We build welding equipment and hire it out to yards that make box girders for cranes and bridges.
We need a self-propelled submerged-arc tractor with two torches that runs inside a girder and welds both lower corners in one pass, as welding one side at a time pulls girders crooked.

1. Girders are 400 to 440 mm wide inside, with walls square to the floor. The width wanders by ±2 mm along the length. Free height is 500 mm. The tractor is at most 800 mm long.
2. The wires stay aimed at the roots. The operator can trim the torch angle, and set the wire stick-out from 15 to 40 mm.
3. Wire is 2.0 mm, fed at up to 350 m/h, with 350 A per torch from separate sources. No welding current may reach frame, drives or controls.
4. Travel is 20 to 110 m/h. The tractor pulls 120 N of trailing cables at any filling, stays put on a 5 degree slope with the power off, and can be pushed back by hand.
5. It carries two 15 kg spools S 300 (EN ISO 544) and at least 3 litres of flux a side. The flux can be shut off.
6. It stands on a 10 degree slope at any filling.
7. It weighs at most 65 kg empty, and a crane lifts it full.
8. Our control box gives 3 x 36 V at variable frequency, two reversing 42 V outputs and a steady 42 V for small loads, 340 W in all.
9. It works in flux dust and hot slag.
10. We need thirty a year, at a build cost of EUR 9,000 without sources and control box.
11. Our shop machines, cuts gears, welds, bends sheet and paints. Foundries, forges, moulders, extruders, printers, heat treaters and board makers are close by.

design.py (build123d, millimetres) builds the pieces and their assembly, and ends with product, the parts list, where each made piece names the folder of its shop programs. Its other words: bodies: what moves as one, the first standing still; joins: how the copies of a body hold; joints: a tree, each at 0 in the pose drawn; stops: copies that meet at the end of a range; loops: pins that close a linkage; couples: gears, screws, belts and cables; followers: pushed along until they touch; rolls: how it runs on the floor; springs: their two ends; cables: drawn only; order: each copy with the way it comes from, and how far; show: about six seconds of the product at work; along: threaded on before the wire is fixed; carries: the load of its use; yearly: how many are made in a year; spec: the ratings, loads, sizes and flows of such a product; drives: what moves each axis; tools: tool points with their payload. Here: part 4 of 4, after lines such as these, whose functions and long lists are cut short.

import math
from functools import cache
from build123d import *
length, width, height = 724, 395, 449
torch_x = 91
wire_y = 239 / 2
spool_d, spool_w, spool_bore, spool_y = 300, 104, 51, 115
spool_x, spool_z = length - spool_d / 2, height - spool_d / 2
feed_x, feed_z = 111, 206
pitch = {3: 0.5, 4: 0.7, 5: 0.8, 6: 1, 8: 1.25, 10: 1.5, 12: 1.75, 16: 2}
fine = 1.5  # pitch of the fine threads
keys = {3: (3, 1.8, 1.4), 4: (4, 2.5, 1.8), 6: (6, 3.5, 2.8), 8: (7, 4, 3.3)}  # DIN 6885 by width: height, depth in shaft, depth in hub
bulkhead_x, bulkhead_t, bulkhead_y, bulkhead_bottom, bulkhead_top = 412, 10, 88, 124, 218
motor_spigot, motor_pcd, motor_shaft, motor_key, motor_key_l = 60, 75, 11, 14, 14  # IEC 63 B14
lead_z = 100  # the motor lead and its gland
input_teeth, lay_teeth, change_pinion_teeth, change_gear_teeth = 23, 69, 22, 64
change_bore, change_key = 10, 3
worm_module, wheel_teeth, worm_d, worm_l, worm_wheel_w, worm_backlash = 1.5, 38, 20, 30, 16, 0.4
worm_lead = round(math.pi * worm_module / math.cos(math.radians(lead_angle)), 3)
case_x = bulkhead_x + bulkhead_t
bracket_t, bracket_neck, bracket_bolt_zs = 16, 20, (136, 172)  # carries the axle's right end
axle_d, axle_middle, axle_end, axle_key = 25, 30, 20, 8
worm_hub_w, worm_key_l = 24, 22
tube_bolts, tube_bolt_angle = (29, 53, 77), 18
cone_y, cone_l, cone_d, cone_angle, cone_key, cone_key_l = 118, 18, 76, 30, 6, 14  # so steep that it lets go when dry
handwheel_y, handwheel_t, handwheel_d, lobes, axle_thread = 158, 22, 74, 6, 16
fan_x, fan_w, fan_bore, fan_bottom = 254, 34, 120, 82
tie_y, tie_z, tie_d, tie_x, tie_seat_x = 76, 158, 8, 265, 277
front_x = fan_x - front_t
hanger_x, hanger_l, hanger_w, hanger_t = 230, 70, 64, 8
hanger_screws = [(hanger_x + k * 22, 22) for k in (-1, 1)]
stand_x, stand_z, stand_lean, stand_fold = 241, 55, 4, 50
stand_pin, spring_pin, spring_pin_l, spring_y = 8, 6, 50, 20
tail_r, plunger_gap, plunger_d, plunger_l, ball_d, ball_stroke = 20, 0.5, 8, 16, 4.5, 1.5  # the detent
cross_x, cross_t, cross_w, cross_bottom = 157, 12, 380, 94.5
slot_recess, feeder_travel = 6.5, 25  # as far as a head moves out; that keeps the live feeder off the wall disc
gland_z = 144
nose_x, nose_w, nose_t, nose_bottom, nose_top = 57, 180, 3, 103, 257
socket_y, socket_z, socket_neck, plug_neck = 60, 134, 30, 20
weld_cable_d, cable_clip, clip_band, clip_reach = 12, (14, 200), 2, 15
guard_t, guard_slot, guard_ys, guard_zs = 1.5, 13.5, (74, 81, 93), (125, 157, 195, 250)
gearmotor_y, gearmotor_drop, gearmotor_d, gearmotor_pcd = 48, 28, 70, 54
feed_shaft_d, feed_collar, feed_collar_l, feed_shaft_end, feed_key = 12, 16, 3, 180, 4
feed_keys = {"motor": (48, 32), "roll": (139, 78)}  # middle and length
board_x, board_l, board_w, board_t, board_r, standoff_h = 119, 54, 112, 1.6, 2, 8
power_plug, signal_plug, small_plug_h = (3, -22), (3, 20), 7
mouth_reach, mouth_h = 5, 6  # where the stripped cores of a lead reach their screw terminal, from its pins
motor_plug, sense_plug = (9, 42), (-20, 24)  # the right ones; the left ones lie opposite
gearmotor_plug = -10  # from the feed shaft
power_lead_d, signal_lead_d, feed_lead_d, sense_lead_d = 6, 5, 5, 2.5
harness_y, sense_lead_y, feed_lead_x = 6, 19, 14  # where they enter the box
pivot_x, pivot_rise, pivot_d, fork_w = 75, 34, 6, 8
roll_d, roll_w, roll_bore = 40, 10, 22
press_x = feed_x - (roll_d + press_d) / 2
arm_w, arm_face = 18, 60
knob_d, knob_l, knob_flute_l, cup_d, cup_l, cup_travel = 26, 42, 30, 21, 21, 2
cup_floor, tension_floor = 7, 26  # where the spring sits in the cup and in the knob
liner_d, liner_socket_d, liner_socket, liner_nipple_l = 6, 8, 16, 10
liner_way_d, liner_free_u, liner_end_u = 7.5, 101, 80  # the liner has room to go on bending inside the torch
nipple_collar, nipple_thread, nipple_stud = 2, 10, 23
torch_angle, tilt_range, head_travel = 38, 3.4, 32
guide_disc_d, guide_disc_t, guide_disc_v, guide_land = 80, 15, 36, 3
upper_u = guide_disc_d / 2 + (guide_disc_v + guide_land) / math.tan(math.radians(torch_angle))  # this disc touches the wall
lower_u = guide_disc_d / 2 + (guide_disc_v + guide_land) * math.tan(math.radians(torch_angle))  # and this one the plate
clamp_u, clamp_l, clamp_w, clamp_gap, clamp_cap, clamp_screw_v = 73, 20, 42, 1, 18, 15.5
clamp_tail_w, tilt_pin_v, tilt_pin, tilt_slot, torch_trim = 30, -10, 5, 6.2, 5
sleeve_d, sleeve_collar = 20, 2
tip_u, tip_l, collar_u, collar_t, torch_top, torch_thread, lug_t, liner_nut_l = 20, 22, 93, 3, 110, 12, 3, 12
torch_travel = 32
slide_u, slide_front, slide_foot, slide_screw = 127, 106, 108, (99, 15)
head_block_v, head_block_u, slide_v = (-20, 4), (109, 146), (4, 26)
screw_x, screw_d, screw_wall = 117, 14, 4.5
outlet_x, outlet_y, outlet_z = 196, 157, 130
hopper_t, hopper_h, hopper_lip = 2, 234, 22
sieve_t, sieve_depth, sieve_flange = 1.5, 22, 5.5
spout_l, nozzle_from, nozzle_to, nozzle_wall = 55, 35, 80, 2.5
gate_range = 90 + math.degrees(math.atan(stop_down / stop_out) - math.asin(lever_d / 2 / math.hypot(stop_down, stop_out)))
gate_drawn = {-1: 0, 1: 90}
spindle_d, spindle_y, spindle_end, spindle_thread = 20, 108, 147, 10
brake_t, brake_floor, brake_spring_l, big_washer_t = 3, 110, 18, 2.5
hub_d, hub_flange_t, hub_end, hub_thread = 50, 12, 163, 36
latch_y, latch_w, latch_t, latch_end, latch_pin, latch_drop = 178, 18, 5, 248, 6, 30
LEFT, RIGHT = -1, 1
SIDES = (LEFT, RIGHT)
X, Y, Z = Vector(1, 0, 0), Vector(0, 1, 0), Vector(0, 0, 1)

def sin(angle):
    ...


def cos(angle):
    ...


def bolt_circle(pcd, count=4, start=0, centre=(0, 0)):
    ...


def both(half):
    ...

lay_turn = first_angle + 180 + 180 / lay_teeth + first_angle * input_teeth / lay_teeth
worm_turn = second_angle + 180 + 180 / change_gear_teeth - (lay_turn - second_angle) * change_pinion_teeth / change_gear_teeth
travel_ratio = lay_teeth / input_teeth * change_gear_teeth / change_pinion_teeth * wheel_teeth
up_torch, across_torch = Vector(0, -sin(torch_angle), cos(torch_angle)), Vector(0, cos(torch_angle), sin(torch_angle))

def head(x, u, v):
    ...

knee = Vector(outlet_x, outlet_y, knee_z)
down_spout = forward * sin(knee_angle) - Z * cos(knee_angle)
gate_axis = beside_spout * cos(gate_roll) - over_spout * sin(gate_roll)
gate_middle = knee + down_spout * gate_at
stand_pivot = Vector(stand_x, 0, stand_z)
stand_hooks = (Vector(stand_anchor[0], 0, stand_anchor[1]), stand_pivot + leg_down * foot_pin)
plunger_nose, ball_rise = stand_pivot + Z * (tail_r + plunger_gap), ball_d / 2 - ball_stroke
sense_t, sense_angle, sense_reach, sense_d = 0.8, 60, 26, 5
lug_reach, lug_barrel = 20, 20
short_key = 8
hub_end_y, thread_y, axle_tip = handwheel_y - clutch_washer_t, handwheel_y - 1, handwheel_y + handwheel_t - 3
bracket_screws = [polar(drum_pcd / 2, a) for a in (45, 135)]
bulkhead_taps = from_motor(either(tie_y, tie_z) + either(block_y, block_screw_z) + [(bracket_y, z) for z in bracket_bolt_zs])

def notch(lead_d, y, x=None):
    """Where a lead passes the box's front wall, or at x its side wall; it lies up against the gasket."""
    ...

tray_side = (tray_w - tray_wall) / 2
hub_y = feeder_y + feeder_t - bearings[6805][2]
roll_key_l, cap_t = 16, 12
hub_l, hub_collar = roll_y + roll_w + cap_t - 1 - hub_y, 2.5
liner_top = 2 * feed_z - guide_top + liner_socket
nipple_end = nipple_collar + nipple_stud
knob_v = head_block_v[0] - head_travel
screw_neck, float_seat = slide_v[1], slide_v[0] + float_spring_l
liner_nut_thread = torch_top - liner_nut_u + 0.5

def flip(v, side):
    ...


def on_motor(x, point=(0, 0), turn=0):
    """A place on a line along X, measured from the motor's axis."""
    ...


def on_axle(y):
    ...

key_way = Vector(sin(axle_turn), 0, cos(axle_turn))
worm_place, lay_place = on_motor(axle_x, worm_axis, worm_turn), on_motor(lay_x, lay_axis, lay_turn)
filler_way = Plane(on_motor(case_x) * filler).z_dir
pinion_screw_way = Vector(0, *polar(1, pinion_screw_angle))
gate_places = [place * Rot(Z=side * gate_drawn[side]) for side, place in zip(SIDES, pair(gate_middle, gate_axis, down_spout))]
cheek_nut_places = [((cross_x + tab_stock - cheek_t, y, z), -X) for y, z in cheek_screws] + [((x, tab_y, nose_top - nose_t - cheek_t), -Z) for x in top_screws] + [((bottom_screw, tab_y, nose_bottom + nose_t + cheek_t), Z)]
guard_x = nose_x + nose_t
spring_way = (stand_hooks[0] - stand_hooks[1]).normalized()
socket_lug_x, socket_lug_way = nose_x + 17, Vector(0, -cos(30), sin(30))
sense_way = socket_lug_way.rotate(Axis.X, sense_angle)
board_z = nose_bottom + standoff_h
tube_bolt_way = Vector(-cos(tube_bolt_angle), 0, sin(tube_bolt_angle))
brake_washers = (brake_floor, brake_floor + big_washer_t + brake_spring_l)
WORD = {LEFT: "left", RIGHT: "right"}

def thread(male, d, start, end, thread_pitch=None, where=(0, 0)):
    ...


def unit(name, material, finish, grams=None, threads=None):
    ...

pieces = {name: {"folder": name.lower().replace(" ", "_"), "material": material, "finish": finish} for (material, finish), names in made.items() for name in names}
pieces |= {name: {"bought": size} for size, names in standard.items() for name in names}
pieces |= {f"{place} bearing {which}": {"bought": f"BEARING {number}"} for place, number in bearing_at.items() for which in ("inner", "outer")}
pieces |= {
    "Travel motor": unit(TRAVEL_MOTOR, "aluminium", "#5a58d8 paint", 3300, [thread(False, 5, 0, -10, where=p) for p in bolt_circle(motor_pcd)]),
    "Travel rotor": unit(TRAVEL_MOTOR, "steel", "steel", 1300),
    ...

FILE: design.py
key_sizes = {"Wheel key": (axle_key, worm_key_l), "Lay key": (4, short_key), "Change key": (change_key, short_key), "Cone key": (cone_key, cone_key_l), "Roll key": (feed_key, roll_key_l)}
key_sizes |= {"Motor key": (4, motor_key_l), "Output key": (feed_key, feed_keys["motor"][1]), "Sliding key": (feed_key, feed_keys["roll"][1])}
pieces |= {name: unit(f"parallel key DIN 6885 A {w}x{keys[w][0]}x{key_l}", "steel", "steel") for name, (w, key_l) in key_sizes.items()}
for name, threads in {
    "Axle": [thread(True, axle_thread, k * axle_tip, k * (thread_y + 4)) for k in SIDES],
    "Handwheel": [thread(False, axle_thread, 0, handwheel_t - 3)],
    "Tie rod": [thread(True, tie_d, 0, 20), thread(True, tie_d, case_x - tie_x, bulkhead_x - tie_x - 3)],
    "Bulkhead": [thread(False, tie_d, 0, bulkhead_t, where=p) for p in bulkhead_taps],
    "Axle bracket": [thread(False, 5, *both(bracket_t / 2), where=p) for p in bracket_screws],
    "Hopper hanger": [thread(False, 6, 0, hanger_t, where=(x - hanger_x, side * y)) for x, y in hanger_screws for side in SIDES],
    "Inlet nipple": [thread(True, nipple_thread, nipple_end, nipple_collar + 3)],
    "Inlet tube": [thread(False, nipple_thread, 0, nipple_stud + 3)],
    "Spindle": [thread(True, spindle_thread, k * spindle_end, k * (spindle_end - 22)) for k in SIDES],
    "Roll hub": [thread(True, roll_bore, hub_l, hub_l - 9, fine)],
    "Roll cap": [thread(False, roll_bore, 3, cap_t - 1, fine)],
    "Lead screw": [thread(True, screw_d, knob_v - 4, slide_v[0], fine), thread(True, 6, screw_neck + 10, screw_neck + 1.5)],
    "Head block": [thread(False, screw_d, *both((head_block_v[1] - head_block_v[0]) / 2), fine)],
    "Torch": [thread(True, torch_thread, torch_top, collar_u + collar_t + lug_t, fine)],
    "Liner nut": [thread(False, torch_thread, 0, liner_nut_thread, fine)],
    "Spool hub": [thread(False, hub_thread, hub_end, hub_end - 17, fine)],
    "Hub plug": [thread(True, hub_thread, -14, -3, fine)],
}.items():
    pieces[name]["threads"] = threads


def of(side, *names):
    """The copies on one side; (name, n) where a side has n of them."""
    counted = [name if isinstance(name, tuple) else (name, 1) for name in names]
    return [f"{name}-{k + 1 + n * (side == RIGHT)}" for name, n in counted for k in range(n)]


def one(side, name):
    return of(side, name)[0]


def every(name, count):
    return [f"{name}-{k + 1}" for k in range(count)]


def races(place, number):
    return [f"{place} bearing {which}-{number}" for which in ("inner", "outer")]


def hinge(name, on_body, point, axis, **more):
    return {"name": name, "type": "hinge", "on": on_body, "moves": name, "at": list(Vector(point)), "axis": list(axis)} | more


def slide(name, on_body, point, axis, **more):
    return hinge(name, on_body, point, axis, **more) | {"type": "slide"}


def screw(name, on_body, point, axis, lead, **more):
    return hinge(name, on_body, point, axis, **more) | {"type": "screw", "pitch": lead}


def put(names, way=None, travel=70, **more):
    names = [names] if isinstance(names, str) else names
    return {"put": names} | ({"from": list(way), "travel": travel} if way else {}) | more


def group(name, steps, way=None, travel=70, **more):
    return [{"group": name, "steps": steps}, put(f"@{name}", way, travel, **more)]


def moves(*ways):
    return [list(way) for way in ways]


# ---------------------------------------------------------------- travel drive and stand
# The wheels are listed with the axle, as their dry cones hold them with 25 N m each; released, they run free on it
wheel_parts = ("Axle bearing inner", "Cone key", "Clutch cone", "Wheel hub", "Tyre", ("Wheel disc", 2), ("Wheel screw", 4), ("Wheel nut", 4), "Clutch washer")
bodies = {
    "frame": [],
    "travel": ["Axle-1", "Wheel key-1", "Worm wheel-1", "Axle spacer-1", *of(LEFT, *wheel_parts), *of(RIGHT, *wheel_parts)],
    "worm": ["Worm-1", *every("Worm bearing inner", 2), "Change key-2", "Change gear-1", "Change washer-2", "Change screw-2"],
    "layshaft": ["Layshaft-1", *every("Lay bearing inner", 2), "Lay key-1", "Lay gear-1", "Lay spacer-1", "Change key-1", "Change pinion-1", "Change washer-1", "Change screw-1"],
    "travel rotor": ["Travel rotor-1", "Motor key-1", "Input pinion-1", "Pinion screw-1", "Input bearing inner-1"],
    "stand": ["Stand leg-1", "Spring pin-2"],
    "stand detent": ["Stand ball-1"],
}
joints = [
    hinge("travel", "frame", on_axle(0), Y),
    hinge("worm", "frame", worm_place.position, X),
    hinge("layshaft", "frame", lay_place.position, X),
    hinge("travel rotor", "frame", on_motor(bulkhead_x).position, X),
    hinge("stand", "frame", stand_pivot, -Y, range=[0, stand_fold], holds_by=["Stand ball-1", "Stand leg-1"]),  # the detent holds 1 N m, its springs pull with 0.4; nudged, it folds
    slide("stand detent", "frame", plunger_nose, Z, range=[0, ball_stroke]),
]
couples = [
    {"follows": "worm", "drive": "travel", "ratio": -wheel_teeth, "between": ["Worm-1", "Worm wheel-1"]},
    {"follows": "layshaft", "drive": "worm", "ratio": -change_gear_teeth / change_pinion_teeth, "between": ["Change pinion-1", "Change gear-1"]},
    {"follows": "travel rotor", "drive": "layshaft", "ratio": -lay_teeth / input_teeth, "between": ["Input pinion-1", "Lay gear-1"]},
]
stops = [{"joint": "stand", "at": end, "between": ["Stand leg-1", "Stand stop-1"]} for end in (0, stand_fold)]
stops += [{"joint": "stand detent", "at": end, "between": ["Stand ball-1", "Stand plunger-1"]} for end in (0, ball_stroke)]
followers = [{"joint": "stand detent", "between": ["Stand ball-1", "Stand leg-1"], "toward": -1}]
# 1400 rpm through 332:1 is 127 m/h. The worm wheel sets the torque, and the inverter's current limit and the slip of the tyres
# keep it there; the worm holds the tractor without a brake. The reducer is packed with grease, its bearings are sealed, and
# its joints are made with liquid gasket. Screws in turning parts, the cup nuts, the plunger, and all set screws but those of
# settings get threadlocker.
drives = [{"joint": "travel", "by": ["Travel motor-1", "Travel rotor-1"], "rated": 30, "peak": 45, "speed": round(1400 * 6 / travel_ratio)}]
joins = [
    *[[f"{place} bearing outer-{k}", seat_in, "press"] for place, k, seat_in in (("Worm", 1, "Worm case-1"), ("Worm", 2, "Worm case-1"), ("Input", 1, "Gear case-1"), ("Lay", 1, "Gear case-1"))],  # the layshaft's rear bearing floats in the lid
    *[[f"{place} bearing inner-{k}", shaft, "press"] for place, shaft in (("Worm", "Worm-1"), ("Lay", "Layshaft-1"), ("Axle", "Axle-1")) for k in (1, 2)],
    ["Input bearing inner-1", "Input pinion-1", "press"],
    ["Case dowel-1", "Worm case-1", "press"],
    ["Bore cap-1", "Worm case-1", "press"],
    *[[pin, "Gear case-1", "press"] for pin in every("Lid dowel", 2)],
    *[[post, "Front plate-1", "press"] for post in every("Post", 2)],
    ["Motor key-1", "Travel rotor-1", "press"],
    *[["Beam-1", other, "weld"] for other in ("Beam foot-1", "Saddle web-1", "Spindle boss-1", "Hopper hanger-1", "Eye plate-1")],  # MAG fillets
    ["Saddle web-1", "Saddle-1", "weld"],
    ["Eye-1", "Eye plate-1", "weld"],
    ["Nose bar-1", "Front cover-1", "weld"],
    *[[cheek, other, kind] for cheek in every("Stand cheek", 2) for other, kind in (("Stand base-1", "weld"), ("Stand stop-1", "press"), ("Spring pin-1", "press"))],
    ["Spring pin-2", "Stand leg-1", "press"],
    *[[fastener, "Front cover-1", "press"] for fastener in every("Standoff", 4) + every("Clip stud", 2)],
    ["Tray gasket-1", "Tray lid-1", "glue"],
]
coil_springs, tools, loops = [], [], []
wire_kg, flux_kg, flux_middle = 15, 5, (221, 121, 279)  # on each side; with full spools and no flux it needs the nose bar to stand on 10 degrees
arm_range, tension_range, latch_range = 114.5, 78, 91
tube_swing, tube_rise = 20, 20.15  # as a head moves out the nose sinks, and the flux tube is swung out and raised
feeder_pairs = ("Feeder bolt", "Insulating bush", "Feeder washer", "Feeder nut", "Retainer screw", "Feeder pin", "Wire guide", "Guide screw", "Liner screw")

# ---------------------------------------------------------------- what each side has
for side in SIDES:
    word, k = WORD[side], 1 + (side == RIGHT)
    it = lambda name: one(side, name)
    there = lambda v: flip(v, side)
    upper, lower = 2 * k - 1, 2 * k
    plate, slide_copy, spout_copy = f"Head plate {word}-1", f"Head slide {word}-1", f"Spout {word}-1"
    walls = [f"Hopper {wall} {word}-1" for wall in ("front", "inner", "rear", "outer")]
    bodies |= {f"{word} {name}": parts for name, parts in {
        "feed": of(side, "Feed output", "Feed shaft", "Output key", "Sliding key"),
        "roll": of(side, "Roll hub", "Hub bearing inner", "Roll spacer", ("Roll key", 2), "Feed roll", "Roll cap"),
        "feeder": of(side, "Feeder body", "Feeder base", "Hub bearing outer", "Bearing retainer", "Inlet nipple", "Inlet tube", "Inlet eyelet", "Liner nipple", *[(name, 2) for name in feeder_pairs]),
        "armature": of(side, "Feed armature"),
        "arm": of(side, "Pressure arm", "Roll pin", ("Roll bush", 2), "Roll bearing inner"),
        "pressure roll": of(side, "Pressure roll", "Roll bearing outer"),
        "tension": of(side, "Tension bolt", "Cup nut"),
        "knob": of(side, "Tension knob"),
        "clutch": of(side, "Handwheel"),
        "cup": of(side, "Spring cup"),
        "cross slide": [plate, slide_copy, *of(side, "Head rail", ("Rail screw", 2), "Slide screw", ("Disc stub", 2), ("Disc bearing inner", 2), ("Disc washer", 2), ("Disc screw", 2))],
        "cross screw": of(side, "Lead screw", "Head knob", "Knob pin", "Screw washer", "Screw nut"),
        "wall disc": [f"Guide disc-{upper}", f"Disc bush-{upper}", f"Disc bearing outer-{upper}"],
        "floor disc": [f"Guide disc-{lower}", f"Disc bush-{lower}", f"Disc bearing outer-{lower}"],
        "tilt": of(side, "Torch clamp", "Clamp cap", "Torch sleeve", ("Clamp screw", 2), "Tilt pin", "Tilt washer", "Tilt bolt"),
        "stick-out": of(side, "Torch", "Contact tip", "Torch lug", "Torch nut", "Liner nut"),
        "flux tube": [spout_copy, *of(side, "Down tube", "Gate stop", "Flux nozzle", "Hose clamp")],
        "gate": of(side, "Gate shaft", "Gate disc", ("Gate screw", 2), "Gate washer", "Gate clip", "Gate lever", "Lever screw"),
        "hub": [f"Brake washer-{upper}", *of(side, "Spool hub", "Drive pin", "Hub plug", "Latch pin", "Latch washer")],
        "latch": of(side, "Spool latch"),
        "spool": of(side, "Spool"),
    }.items()}
    tension_at, torch_at = there((pivot_x, wire_y, feed_z + pivot_rise)), there(head(torch_x, clamp_u, 0))
    stick_in = collar_u - clamp_u - clamp_l / 2 - sleeve_collar
    gate_ends = [-gate_drawn[side], gate_range - gate_drawn[side]]
    joints += [
        hinge(f"{word} feed", "frame", there((feed_x, wire_y, feed_z)), -Y),
        hinge(f"{word} armature", "frame", there((feed_x, gearmotor_y, feed_z - gearmotor_drop)), X),
        slide(f"{word} feeder", "frame", there((feed_x, wire_y, feed_z)), Y * side, range=[0, feeder_travel], holds_by=[it("Feeder base"), "Cross plate-1"]),
        slide(f"{word} roll", f"{word} feed", there((feed_x, wire_y, feed_z)), Y * side, range=[0, feeder_travel]),
        screw(f"{word} clutch", "travel", there(on_axle(handwheel_y)), Y * side, pitch[axle_thread], range=[0, 10 * 360], comes_out=True),  # half a turn frees the wheel
        screw(f"{word} knob", f"{word} tension", tension_at, -X, pitch[6], range=[0, 5 * 360]),  # turned further, it frees the spring and comes off
        hinge(f"{word} tension", f"{word} feeder", tension_at, Y, range=[0, tension_range], after={f"{word} cup": cup_travel}, holds_by="hand"),
        slide(f"{word} cup", f"{word} tension", tension_at, -X, range=[0, cup_travel]),
        hinge(f"{word} arm", f"{word} feeder", there((pivot_x, wire_y, feed_z - pivot_rise)), -Y, range=[0, arm_range], after={f"{word} cup": cup_travel, f"{word} tension": tension_range}, holds_by=[it("Spring cup"), it("Pressure arm")]),
        hinge(f"{word} pressure roll", f"{word} arm", there((press_x, wire_y, feed_z)), -Y),
        screw(f"{word} cross screw", "frame", there(head(screw_x, slide_u, 0)), there(across_torch), fine, range=[0, head_travel / fine * 360]),
        slide(f"{word} cross slide", "frame", there(head(screw_x, slide_u, 0)), there(across_torch), range=[0, head_travel]),  # the screw is wound out until the wall presses the slide 2 off its washer
        hinge(f"{word} wall disc", f"{word} cross slide", there(head(torch_x, upper_u, guide_disc_v)), there(across_torch)),
        hinge(f"{word} floor disc", f"{word} cross slide", there(head(torch_x, lower_u, -guide_disc_v)), there(across_torch)),
        hinge(f"{word} tilt", f"{word} cross slide", torch_at, there(across_torch), type="turn-slide", about=list(X * side), range={"turn": list(both(tilt_range)), "slide": list(both(torch_trim))}, holds_by=[it("Torch clamp"), plate]),
        slide(f"{word} stick-out", f"{word} tilt", torch_at, there(up_torch), range=[-stick_in, torch_travel - stick_in], comes_out=True, holds_by=of(side, "Torch sleeve", "Torch")),  # the range in use; it pulls right out once cable and liner are off
        hinge(f"{word} flux tube", "frame", there(knee), Z, type="turn-slide", range={"turn": sorted((0, -side * tube_swing)), "slide": [0, tube_rise]}, after={f"{word} flux tube.turn": -side * tube_swing}, holds_by=of(side, "Tube set screw", "Down tube")),
        hinge(f"{word} gate", f"{word} flux tube", there(gate_middle), there(gate_axis) * side, range=gate_ends, holds_by=[it("Gate washer"), spout_copy]),  # shut, its lever stands out: it is worked outside the girder
        hinge(f"{word} hub", "frame", there((spool_x, spool_y, spool_z)), -Y, holds_by=[it("Brake disc"), it("Spool hub")]),  # the brake nut sets the drag, but is listed with the frame
        hinge(f"{word} latch", f"{word} hub", there((spool_x, latch_y, spool_z)), Z, type="turn-slide", about=list(X * side), range={"turn": list(both(latch_range)), "slide": [-latch_drop, 0]}, after={f"{word} latch.turn": 90}, holds_by=[it("Latch washer"), it("Spool latch")]),
        slide(f"{word} spool", f"{word} hub", there((spool_x, spool_y, spool_z)), Y * side, range=[0, 190], comes_out=True),
    ]
    loops.append({"between": [f"{word} roll", f"{word} feeder"], "at": list(there((feed_x, hub_y, feed_z))), "axis": list(Y)})
    couples += [
        {"follows": f"{word} armature", "drive": f"{word} feed", "ratio": 60, "between": of(side, "Feed armature", "Feed output"), "unit": True},
        {"follows": f"{word} pressure roll", "drive": f"{word} feed", "between": of(side, "Pressure roll", "Feed roll"), "friction": True},  # in use the wire turns it, and holds the rims 0.3 apart
    ]
    followers.append({"joint": f"{word} cross slide", "between": [slide_copy, it("Screw washer")], "toward": 1})
    stops += [{"joint": f"{word} {joint}", "at": end, "between": between} for joint, end, between in (
        *[("feeder", end, [f"Feeder bolt-{upper}", "Cross plate-1"]) for end in (0, feeder_travel)],
        ("cross slide", 0, [slide_copy, it("Head block")]),
        ("cross screw", head_travel / fine * 360, of(side, "Head knob", "Head block")),
        *[("tilt.turn", end, [it("Tilt pin"), plate]) for end in both(tilt_range)],
        ("tilt.slide", -torch_trim, [it("Tilt pin"), plate]),
        ("tilt.slide", torch_trim, [it("Tilt bolt"), plate]),
        ("stick-out", -stick_in, of(side, "Torch", "Torch sleeve")),
        ("gate", gate_ends[0], of(side, "Gate lever", "Gate stop")),
        ("gate", gate_ends[1], of(side, "Gate lever", "Gate stop")),
        ("flux tube.slide", tube_rise, [it("Gate shaft"), "Cross plate-1"]),
        ("cup", cup_travel, of(side, "Spring cup", "Tension knob")),
        ("tension", tension_range, [it("Spring cup"), f"Wire guide-{upper}"]),
        ("arm", arm_range, of(side, "Pressure arm", "Feeder body")),
    )]
    # 3200 rpm through 60:1 feeds 400 m of wire an hour; 570 N on the wire in the V-groove pull with 250 N
    drives.append({"joint": f"{word} feed", "by": of(side, "Feed gearmotor", "Feed armature"), "rated": 8, "peak": 14, "speed": 320})
    carried = (("Contact tip", head(torch_x, 0, 0), 0), ("Spool hub", (spool_x, spool_y, spool_z), wire_kg), ("Outlet flange", flux_middle, flux_kg))
    tools += [{"on": it(name), "at": list(there(point)), "payload_kg": kg} for name, point, kg in carried]
    coil_springs += [
        {"copy": it("Stand spring"), "from": ["frame", list(stand_hooks[0] - spring_way * spring_pin / 2 + Y * side * spring_y)], "to": ["stand", list(stand_hooks[1] + spring_way * spring_pin / 2 + Y * side * spring_y)]},
        {"copy": it("Tension spring"), "from": [f"{word} cup", list(tension_at + X * (arm_face - cup_floor - pivot_x))], "to": [f"{word} knob", list(tension_at + X * (tension_floor - pivot_x))]},
        {"copy": it("Brake spring"), "from": [f"{word} hub", list(there((spool_x, brake_floor + big_washer_t, spool_z)))], "to": ["frame", list(there((spool_x, brake_washers[1], spool_z)))]},
        {"copy": it("Float spring"), "from": [f"{word} cross screw", list(there(head(screw_x, slide_u, slide_v[0])))], "to": [f"{word} cross slide", list(there(head(screw_x, slide_u, float_seat)))]},
    ]
    joins += [[it(a), it(b), "press"] for a, b in (
        ("Axle bearing outer", "Axle cap"), ("Axle seal", "Axle cap"), ("Terminal boot", "Socket nut"), ("Inlet eyelet", "Inlet tube"),
        ("Hub bearing outer", "Feeder body"), ("Roll bearing outer", "Pressure roll"),
        ("Roll pin", "Pressure arm"), ("Knob pin", "Head knob"), ("Tilt pin", "Torch clamp"), ("Drive pin", "Spool hub"), ("Latch pin", "Hub plug"),
    )]
    holders = (("Feeder pin", 2, it("Feeder body")), ("Roll bush", 2, it("Roll bearing inner")), ("Head dowel", 1, it("Head block")))
    joins += [[pin, holder, "press"] for name, count, holder in holders for pin in of(side, (name, count))]
    joins += [[clinch, f"Cheek {word}-1", "press"] for clinch in of(side, ("Cheek nut", len(cheek_nut_places)))]
    joins += [join for n in (upper, lower) for join in ([f"Disc bearing outer-{n}", f"Disc bush-{n}", "press"], [f"Disc bush-{n}", f"Guide disc-{n}", "press"], [f"Disc stub-{n}", plate, "weld"])]
    joins += [[a, b, "weld"] for a, b in zip(walls, walls[1:] + walls[:1])] + [[wall, it("Outlet flange"), "weld"] for wall in walls]  # TIG, corner to corner
    joins += [[it("Hopper lug"), walls[1], "weld"], [it("Down tube"), spout_copy, "weld"], [it("Gate stop"), spout_copy, "weld"], [it("Tyre"), it("Wheel hub"), "glue"]]
    joins += [[it("Hose clamp"), it("Flux nozzle"), "clamp"], [it("Flux nozzle"), spout_copy, "press"]]
    joins += [[it("Sieve"), wall, "rests"] for wall in walls[1::2]]


# ---------------------------------------------------------------- order of assembly
def reducer_steps():
    steps = [put("Worm case-1"), put("Case dowel-1", X), put("Grease nipple-1", -X, 15), put(races("Worm", 1), X, 100)]
    steps += [put("Axle tube-1", Y), *[put(name, path=moves(Y * 18, (x, 0, -z))) for name, (x, z) in zip(every("Tube screw", 4), bolt_circle(120))]]
    steps += [put(every("Tube bolt", len(tube_bolts)), tube_bolt_way, 20), put("Worm wheel-1", -Y, 60)]
    steps += group("axle", [put("Axle-1"), put("Wheel key-1", key_way, 20)], Y, 300) + [put("Axle spacer-1", -Y, 110)]
    for side in SIDES:
        out = Y * side
        steps += group(f"{WORD[side]} axle cap", [put(one(side, "Axle cap")), put(races("Axle", 1 + (side == RIGHT)), -out, 30), put(one(side, "Axle seal"), out, 20)], out, 100)
    steps += [put(every("Cap screw", 4), -Y, 30), put(["Cap screw-5", "Cap screw-6"], Y, 30), put("Axle bracket-1", Z, 30), put(every("Bracket screw", 2), Y, 50)]
    steps += group("worm shaft", [put("Worm-1"), put(races("Worm", 2), X, 90)], X, 100, lead=worm_lead, at=list(worm_place.position))
    steps += [put("Bore cap-1", -X, 15), put("Gear case-1", X, 110), put(every("Case screw", 4), X, 50), put(every("Lid dowel", 2), X, 20), put("Filler washer-1", filler_way, 15), put("Filler plug-1", filler_way, 20), put("Bulkhead-1", -X, 70)]
    steps += group("pinion", [put("Input pinion-1"), put(races("Input", 1), -X, 70)], X, 90)
    steps += group("motor", [put(["Travel motor-1", "Travel rotor-1"]), put("Motor key-1", Y, 15)], -X, 120) + [put(every("Motor screw", 4), X, 90), put(every("Bracket bolt", 2), X, 40)]
    steps += [put("Pinion screw-1", pinion_screw_way, 40), put("Access plug-1", pinion_screw_way, 15)]
    steps += group("lay gears", [put("Layshaft-1"), put(races("Lay", 1), -X, 20), put("Lay key-1", Vector(0, cos(lay_turn), sin(lay_turn)), 20), put("Lay gear-1", X, 60), put("Lay spacer-1", X, 50), put(races("Lay", 2), X, 40)], X, 60)
    earth = [put("Earth block-1", X), put(every("Earth block screw", 2), -X, 30), put("Earth washer-1", -Y, 20), put("Earth bolt-1", -Y, 20), put("Earth washer-2", -Z, 20), put("Earth bolt-2", -Z, 20)]
    earth += [put("Clip bolt-1", X, 20), put("Clip bolt-2", -Z, 20)]
    steps += group("lid", [put("Case lid-1"), *earth], X, 60)
    steps += [put(every("Lid screw", 4), X, 30), *[put(f"Change key-{n}", Vector(0, cos(turn), sin(turn)), 12) for n, turn in ((1, lay_turn), (2, worm_turn))]]
    return steps + [put(names, X, 60) for names in ("Change pinion-1", "Change gear-1", every("Change washer", 2), every("Change screw", 2), "Gear cover-1", every("Gear cover screw", 2))]


def chassis_steps():
    steps = [put(every("Saddle block", 2), X), put(every("Block screw", 2), X, 40), put(every("Tie rod", 2), -X, 160), put("Fan housing-1", -X, 60)]
    steps += [put(every("Tie washer", 2), -X, 30), put(every("Tie nut", 2), -X, 30), put("Front plate-1", -X), put(every("Front screw", 4), -X, 40)]
    stand = [put("Stand base-1"), put(every("Stand cheek", 2), -Z), put(["Stand stop-1", "Spring pin-1"], Y, 60), *group("leg", [put("Stand leg-1"), put("Spring pin-2", Y, 60)], -X, 60)]
    stand += [put("Stand pivot-1", -Y, 50), put("Stand clip-1", -Z, 20), put(["Stand plunger-1", "Stand ball-1"], Z, 20), put("Stand spring-1", -Y, 30), put("Stand spring-2", Y, 30)]
    return steps + group("stand", stand, -Z, 40) + [put(every("Stand screw", 4), -Z, 30)]


def feeder_steps(side):
    it, out, k, word = lambda name: one(side, name), Y * side, 1 + (side == RIGHT), WORD[side]
    arm_pin, tension_pin = of(side, ("Feeder pin", 2))
    bushes = [put(bush, out * way, 15) for bush, way in zip(of(side, ("Roll bush", 2)), SIDES)]
    roll = group(f"{word} roll", [put(it("Pressure roll")), put(races("Roll", k), out, 20), *bushes], -X, 40)
    roll_keys = [put(name, path=moves(Z * side * way * 3.5, out * 35)) for name, way in zip(of(side, ("Roll key", 2)), SIDES)]
    hub = [put(it("Roll hub"), -out, 50), *roll_keys, put(it("Roll spacer"), out, 40), put(it("Feed roll"), out, 30), put(it("Roll cap"), out, 30)]
    steps = [put(it("Feeder body")), put(races("Hub", k), out, 40), put(it("Bearing retainer"), out, 40), put(of(side, ("Retainer screw", 2)), out, 40)]
    steps += [put(of(side, ("Insulating bush", 2)), path=moves(-X * 11, out * 30)), *hub]
    steps += [*group(f"{word} pressure arm", [put(it("Pressure arm")), *roll, put(it("Roll pin"), out, 30)], -X, 50), put(arm_pin, out, 50)]
    steps += [put(it("Tension bolt"), Z, 30), put(tension_pin, out, 50)]
    for n, way in ((2 * k - 1, Z), (2 * k, -Z)):
        steps += [put(f"Wire guide-{n}", way, 50), put(f"Guide screw-{n}", out, 20)]
    steps += [put(it("Inlet nipple"), Z, 30), put(it("Inlet tube"), Z, 30), put(it("Inlet eyelet"), Z, 15), put(it("Liner nipple"), -Z, 20), put(of(side, ("Liner screw", 2)), out, 20)]
    return steps + [put(it(name), -X, 70) for name in ("Cup nut", "Spring cup", "Tension spring", "Tension knob")]


def head_steps(side):
    """The plate with its discs and its torch."""
    it, up, across, k = lambda name: one(side, name), flip(up_torch, side), flip(across_torch, side), 1 + (side == RIGHT)
    steps = [put(f"Head plate {WORD[side]}-1")]
    for n, way in ((2 * k - 1, across), (2 * k, -across)):
        steps += [put(f"Disc stub-{n}", way, 15), *group(f"disc {n}", [put(f"Guide disc-{n}"), put(f"Disc bush-{n}", -way, 25), put(races("Disc", n), -way, 25)], way, 30)]
        steps += [put(f"Disc washer-{n}", way, 20), put(f"Disc screw-{n}", way, 40)]
    torch = [put(it("Torch")), put(it("Torch sleeve"), -up, 60), put(it("Contact tip"), -up, 30), *[put(it(name), up, 30) for name in ("Torch lug", "Torch nut", "Liner nut")]]
    steps += [*group(f"{WORD[side]} clamp", [put(it("Torch clamp")), put(it("Tilt pin"), X, 20)], -X, 90), put(it("Tilt washer"), X, 20), put(it("Tilt bolt"), X, 30)]
    steps = group(f"{WORD[side]} head", steps, path=moves(-up * 45, -X * 120)) + [put(it("Slide screw"), -X, 90)]
    return steps + group(f"{WORD[side]} torch", torch, -X, 70) + [put(it("Clamp cap"), -X, 40), put(of(side, ("Clamp screw", 2)), -X, 50)]

def nose_steps():
    steps = [put("Cross plate-1"), put("Cable gland-1", X, 30)]
    for side in SIDES:
        it, out, across, k, word = lambda name: one(side, name), Y * side, flip(across_torch, side), 1 + (side == RIGHT), WORD[side]
        drive = [put(of(side, "Feed gearmotor", "Feed armature", "Feed output")), *group(f"{word} shaft", [put(it("Feed shaft")), put(it("Output key"), X, 20)], out, 70)]
        clinches = [put(clinch, way, 6) for clinch, (_, way) in zip(of(side, ("Cheek nut", len(cheek_nut_places))), cheek_nut_places)]
        drive += group(f"{word} cheek", [put(f"Cheek {word}-1"), *clinches], out, 140)
        drive += [put(it("Feed flange"), out, 110), put(of(side, ("Flange screw", 4)), out, 30), put(it("Sliding key"), X, 20)]
        steps += group(f"{word} feed drive", drive, -X, 100) + [put(of(side, ("Cheek screw", 2)), X, 30)]
        steps += [put(it("Outlet block"), X, 30), put(of(side, ("Outlet screw", 2)), -X, 30), put(it("Feeder base"), path=moves(-X * 8, out * 110))]
        steps += group(f"{word} feeder", feeder_steps(side), out, 110)
        steps += [put(of(side, ("Feeder washer", 2)), out, 30), put(of(side, ("Feeder bolt", 2)), X, 60), put(of(side, ("Feeder nut", 2)), path=moves(-X * 9, out * 30))]
        cross = [put(of(side, "Head carriage", "Head rail")), put(f"Head slide {word}-1", -X, 30), put(of(side, ("Rail screw", 2)), -X, 40)]
        steps += group(f"{word} cross slide", cross, -X, 120) + [put(of(side, ("Carriage screw", 4)), X, 30), put(it("Float spring"), -across, 30)]
        steps += group(f"{word} head block", [put(it("Head block")), put(it("Head dowel"), X, 15)], -X, 120) + [put(of(side, ("Head block screw", 2)), X, 30)]
        steps += group(f"{word} lead screw", [put(it("Lead screw")), put(it("Head knob"), -across, 30), put(it("Knob pin"), -X, 50)], -across, 60)
        steps += [put(it("Screw washer"), across, 20), put(it("Screw nut"), across, 20)]
    return steps


def beam_steps():
    steps = [put("Beam-1"), put("Saddle web-1", X, 170), put("Saddle-1", Z, 100), put("Beam foot-1", -Z, 30), put("Spindle boss-1", X, 50), put("Hopper hanger-1", Z, 30), put("Eye plate-1", Z, 30), put("Eye-1", Z, 30)]
    return steps


def cover_steps():
    steps = [put("Front cover-1"), put(every("Standoff", 4), -Z, 20), put(every("Clip stud", 2), -X, 20), put("Nose bar-1", -X, 30), put("Cable guard-1", X, 20), put(every("Cable clip", 2), X, 20), put(every("Clip nut", 2), X, 20)]
    steps += [put([*every("Welding socket", 2), "Control socket-1"], -X, 50), put([*every("Socket ring", 2), "Control socket ring-1"], X, 40)]
    steps += [put(every(name, 2), X, 30) for name in ("Socket lug", "Sense terminal", "Socket nut", "Terminal boot")]
    steps += [put("Board tray-1", Z, 20), put("Junction board-1", Z, 40), *group("tray lid", [put("Tray lid-1"), put("Tray gasket-1", -Z, 30)], Z, 30)]
    return steps + [put(every("Board screw", 4), Z, 40)]


def side_steps(side):
    it, out, word = lambda name: one(side, name), Y * side, WORD[side]
    down, axis, shut = flip(down_spout, side), flip(gate_axis, side), gate_places[side == RIGHT]
    facing = (shut * Pos(X=1)).position - shut.position
    wall = lambda name: f"Hopper {name} {word}-1"
    steps = head_steps(side)
    hopper = [put(it("Outlet flange")), put(wall("inner"), Z), put(wall("outer"), Z), put(wall("front"), -X), put(wall("rear"), X), put(it("Hopper lug"), -out, 20)]
    steps += group(f"{word} hopper", hopper, out, 200) + [put(of(side, ("Hopper screw", 2)), Z, 70), put(it("Sieve"), Z, sieve_depth + 3)]
    tube = [put(it("Down tube")), put(f"Spout {word}-1", down, 40), put(it("Gate stop"), axis, 30), put(it("Gate shaft"), axis, 70), put(it("Gate washer"), -axis, 20), put(it("Gate clip"), -facing, 20)]
    tube += [put(it("Gate disc"), down, 60), put(of(side, ("Gate screw", 2)), path=moves(facing * 6, down * 60)), put(it("Gate lever"), -facing, 30), put(it("Lever screw"), axis, 20), put(it("Flux nozzle"), down, 40), put(it("Hose clamp"), down, 60)]
    steps += group(f"{word} flux tube", tube, path=moves(-Z * 25, out * 100)) + [put(it("Tube set screw"), X, 10)]
    inner, outer = of(side, ("Wheel disc", 2))
    wheel = [put(it("Wheel hub")), put(it("Tyre"), out, 50), put(inner, -out, 30), put(outer, out, 40), put(of(side, ("Wheel screw", 4)), out, 40), put(of(side, ("Wheel nut", 4)), -out, 20)]
    steps += [put(it("Cone key"), key_way, 15), put(it("Clutch cone"), out, 80), *group(f"{word} wheel", wheel, out, 80), put(it("Clutch washer"), out, 40), put(it("Handwheel"), out, 40)]
    near, far = of(side, ("Brake washer", 2))
    steps += [put(it("Brake disc"), out, 140), *group(f"{word} spool hub", [put(it("Spool hub")), put(it("Drive pin"), -out, 40)], out, 140)]
    steps += [put(name, out, 70) for name in (near, it("Brake spring"), far, it("Brake nut"))]
    steps += group(f"{word} plug", [put(it("Hub plug")), put(it("Spool latch"), out, 30), put(it("Latch washer"), out, 30), put(it("Latch pin"), X, 50)], out, 30)
    return steps + [put(it("Spool"), out, 200)]


order = reducer_steps() + chassis_steps()
for side in SIDES:
    order += group(f"{WORD[side]} post", [put(one(side, "Post")), put(one(side, "Post pad"), X, 20)], -X, 30)
order += group("nose", nose_steps(), -X, 120) + [put(every("Post screw", 2), -X, 120)]
order += group("beam", beam_steps(), Z, 60) + [put(every("Foot screw", 4), Z, 30), put(every("Saddle screw", 2), Z, 30), put("Spindle-1", Y, 200), put("Spindle screw-1", Z, 30)]
order += group("cover", cover_steps(), -X, 130) + [put(every("Cover screw", 4), Z, 20), put(["Cover screw-5", "Cover screw-6"], -Z, 12)]
order += side_steps(LEFT) + side_steps(RIGHT)


# ---------------------------------------------------------------- electrics
# The control box stands apart, with the inverter, two reversing armature drivers and the latching stop button, whose
# normally closed contacts drop the contactor of all three motors and the enable inputs of both welding sources.
#   3 x 36 V, 6.5 A rated, 125 W limit   control socket -> travel lead 4 x 1, with the earth core -> travel motor
#   travel pulses                        the motor's sensor bearing -> 3 screened cores of the travel lead -> speed input of
#                                        the inverter, which holds the speed, and stops both arcs if the motor stalls
#   +-42 V, 2 x 2.5 A limit, drivers     control socket -> power harness -> J1, fuses F1 and F2, J3 and J4 -> feed leads -> feed
#                                        motors; each has both leads of its own bridge, so that it inches the wire up and down
#   42 V, 0.1 A, from the box's supply   power harness -> J1, fuse F3, 5 V converter U1, J3 and J4 -> feed leads -> feed encoders
#   encoder tracks                       feed leads -> J3 and J4 -> J2 -> signal harness -> control socket -> drivers
#   arc voltages, 10 mA at most          each socket's stud -> resistor in the sense terminal -> J5 and J6 -> J2 -> that side's driver
#   2 x 350 A, 32 V, a source for each   welding socket -> 50 mm2 FEP cable for 200 deg C, in its clip -> the torch of that side,
#                                        tip and arc; back by the work clamp on the girder
# The spools are empty. In use the stiff wire arches from each over its hopper into the inlet tube, and runs between the rolls
# and down the liner. The liner is clamped in the lower guide, and slides in the torch's bore as the head is set.
def cable(d, finish, *through):
    return {"d": d, "finish": finish, "through": [[body, list(Vector(point)), list(Vector(way).normalized())] for body, point, way in through]}


def on_board(plug, plug_h, side=RIGHT):
    return Vector(board_x + plug[0], side * plug[1], board_z + board_t + plug_h)


socket_rear = Vector(nose_x + 18, 0, socket_z)
gland_end, motor_gland = Vector(cross_x + cross_t + 25, 0, gland_z), Vector(fan_x + fan_w + 2, 0, lead_z)
clip_x, slot_x = guard_x + guard_t + clip_band + weld_cable_d / 2, guard_x + guard_t + guard_slot / 2
# The travel lead loops up between the gearmotors, so that the cover can be drawn off to reach the board
service_loop = [(socket_rear + Z * 5.5, X), ((100, 0, 165), Z), ((91, 0, 214), Z), ((116, 0, 240), X), ((141, 0, 214), -Z), ((132, 0, 169), -Z)]
under_fan = Vector(front_x + 10, 0, lead_z - 1)
to_motor = [((cross_x, 0, gland_z), X), (gland_end, X), ((gland_end + under_fan) / 2, (1, 0, -9)), (under_fan, X), (motor_gland, X), (motor_gland + X * 15, X)]
cables = [cable(8, "#505054 rubber", *[("frame", p, way) for p, way in service_loop + to_motor])]
for side, d, end in ((LEFT, power_lead_d, on_board(power_plug, mouth_h) + Y * mouth_reach), (RIGHT, signal_lead_d, on_board(signal_plug, small_plug_h))):
    cables.append(cable(d, "#505054 rubber", ("frame", socket_rear + Vector(0, side * 5, -3), X), ("frame", notch(d, side * harness_y), X), ("frame", end, (2, side * 2, -2))))
for side in SIDES:
    torch, feeder, there = f"{WORD[side]} stick-out", f"{WORD[side]} feeder", lambda v: flip(v, side)
    fixed = lambda *points: [("frame", there(point), there(way)) for point, way in points]
    stud = Vector(socket_lug_x, socket_y, socket_z)
    # Between clip and torch the welding cable rises in a free loop, which gives the head its slack
    loop = fixed((stud + X * 6.5 + socket_lug_way * 30, socket_lug_way), ((clip_x, *cable_clip), Z), ((slot_x, 50, 238), Y), ((slot_x, 86, 200), -Z))
    cables.append(cable(weld_cable_d, "black rubber", *loop, (torch, there(head(torch_x - lug_reach, collar_u + collar_t + lug_barrel, 0)), there(-up_torch))))
    cables.append(cable(liner_d, "white plastic", *[(feeder, there((torch_x, wire_y, liner_top - z)), -Z) for z in (3, liner_nipple_l)], *[(torch, there(head(torch_x, u, 0)), there(-up_torch)) for u in (liner_free_u, liner_end_u)]))
    # The feed lead lies in a loop, so that it is plugged in with the cover drawn off
    plug, socket = on_board(motor_plug, mouth_h) + Y * mouth_reach, Vector(feed_x + gearmotor_plug, gearmotor_y, feed_z - gearmotor_drop - 19)
    cables.append(cable(feed_lead_d, "#505054 rubber", *fixed((plug, (1, 0, 3)), (notch(feed_lead_d, tray_side, feed_lead_x), Y), ((board_x + feed_lead_x, 63, 132), (0, 6, 1)), ((117, 79, 138), (-4, 0, 1)), ((socket.X, 63.5, 143.5), -Y), (socket, Z))))
    cables.append(cable(sense_lead_d, "red plastic", *fixed((on_board(sense_plug, small_plug_h), (0, -1, 3)), (notch(sense_lead_d, sense_lead_y), -X), ((81, 25, 122), (-1, 3, -3)), (stud + X * 5.7 + sense_way * sense_reach, -sense_way))))


def flux_flow(side):
    gate, shut = f"{WORD[side]} gate", -gate_drawn[side]
    ends = {"in": Vector(outlet_x, outlet_y, outlet_z + hopper_h - 2), "out": knee + down_spout * (nozzle_to - 2)}
    return {"of": "flux", "bar": 0, "open": {gate: shut + 90}, "shut": {gate: shut}} | {end: list(flip(point, side)) for end, point in ends.items()}


def for_both(values):
    return {f"{word} {joint}": value for word in WORD.values() for joint, value in values.items()}


wire_weight, flux_weight = 10 * wire_kg, 10 * flux_kg
welding = for_both({"feed": 1440, "hub": 280}) | {f"{WORD[side]} {disc} disc": side * 360 for side in SIDES for disc in ("wall", "floor")}

product = {
    "name": "Twin-torch submerged-arc welding tractor",
    "yearly": 30,
    "pieces": pieces,
    "bodies": bodies,
    "joins": joins,
    "joints": joints,
    "stops": stops,
    "loops": loops,
    "couples": couples,
    "followers": followers,
    "springs": coil_springs,
    "drives": drives,
    "tools": tools,
    "cables": cables,
    "rolls": {"along": [1, 0, 0], "wheels": [["travel", "Tyre-1"], ["travel", "Tyre-2"]], "driven_by": "travel"},
    "order": order,
    "show": [
        {"move": for_both({"latch.turn": 90, "tilt.turn": tilt_range, "cross screw": 8 * 360}) | {"stand": stand_fold}, "seconds": 1},
        {"move": for_both({"latch.slide": -latch_drop, "tilt.turn": 0, "cross screw": 0}) | {"left gate": 90}, "seconds": 1},
        {"move": welding | {"travel": 180}, "seconds": 4, "steady": True},
    ],
    "carries": [{"on": ["Spindle-1"], "newtons": 2 * wire_weight}, *[{"on": [one(side, "Outlet flange")], "newtons": flux_weight} for side in SIDES]],
    "spec": {
        "size": [length, None, height],
        "grams": 53000,
        "volts": 42,
        "watts": 340,
        "flows": [flux_flow(side) for side in SIDES],
        "loads": [
            {"joint": "travel", "newton_metres": 30},
            {"on": "Eye-1", "newtons": 3000, "way": [-sin(23), 0, cos(23)]},  # twice the tractor with flux and full spools, which hangs tail down, and 1080 N for a magnet
            *[{"on": one(side, "Spool hub"), "newtons": wire_weight, "way": [0, 0, -1], "at": [spool_x, side * spool_y, spool_z]} for side in SIDES],
        ],
    },
}
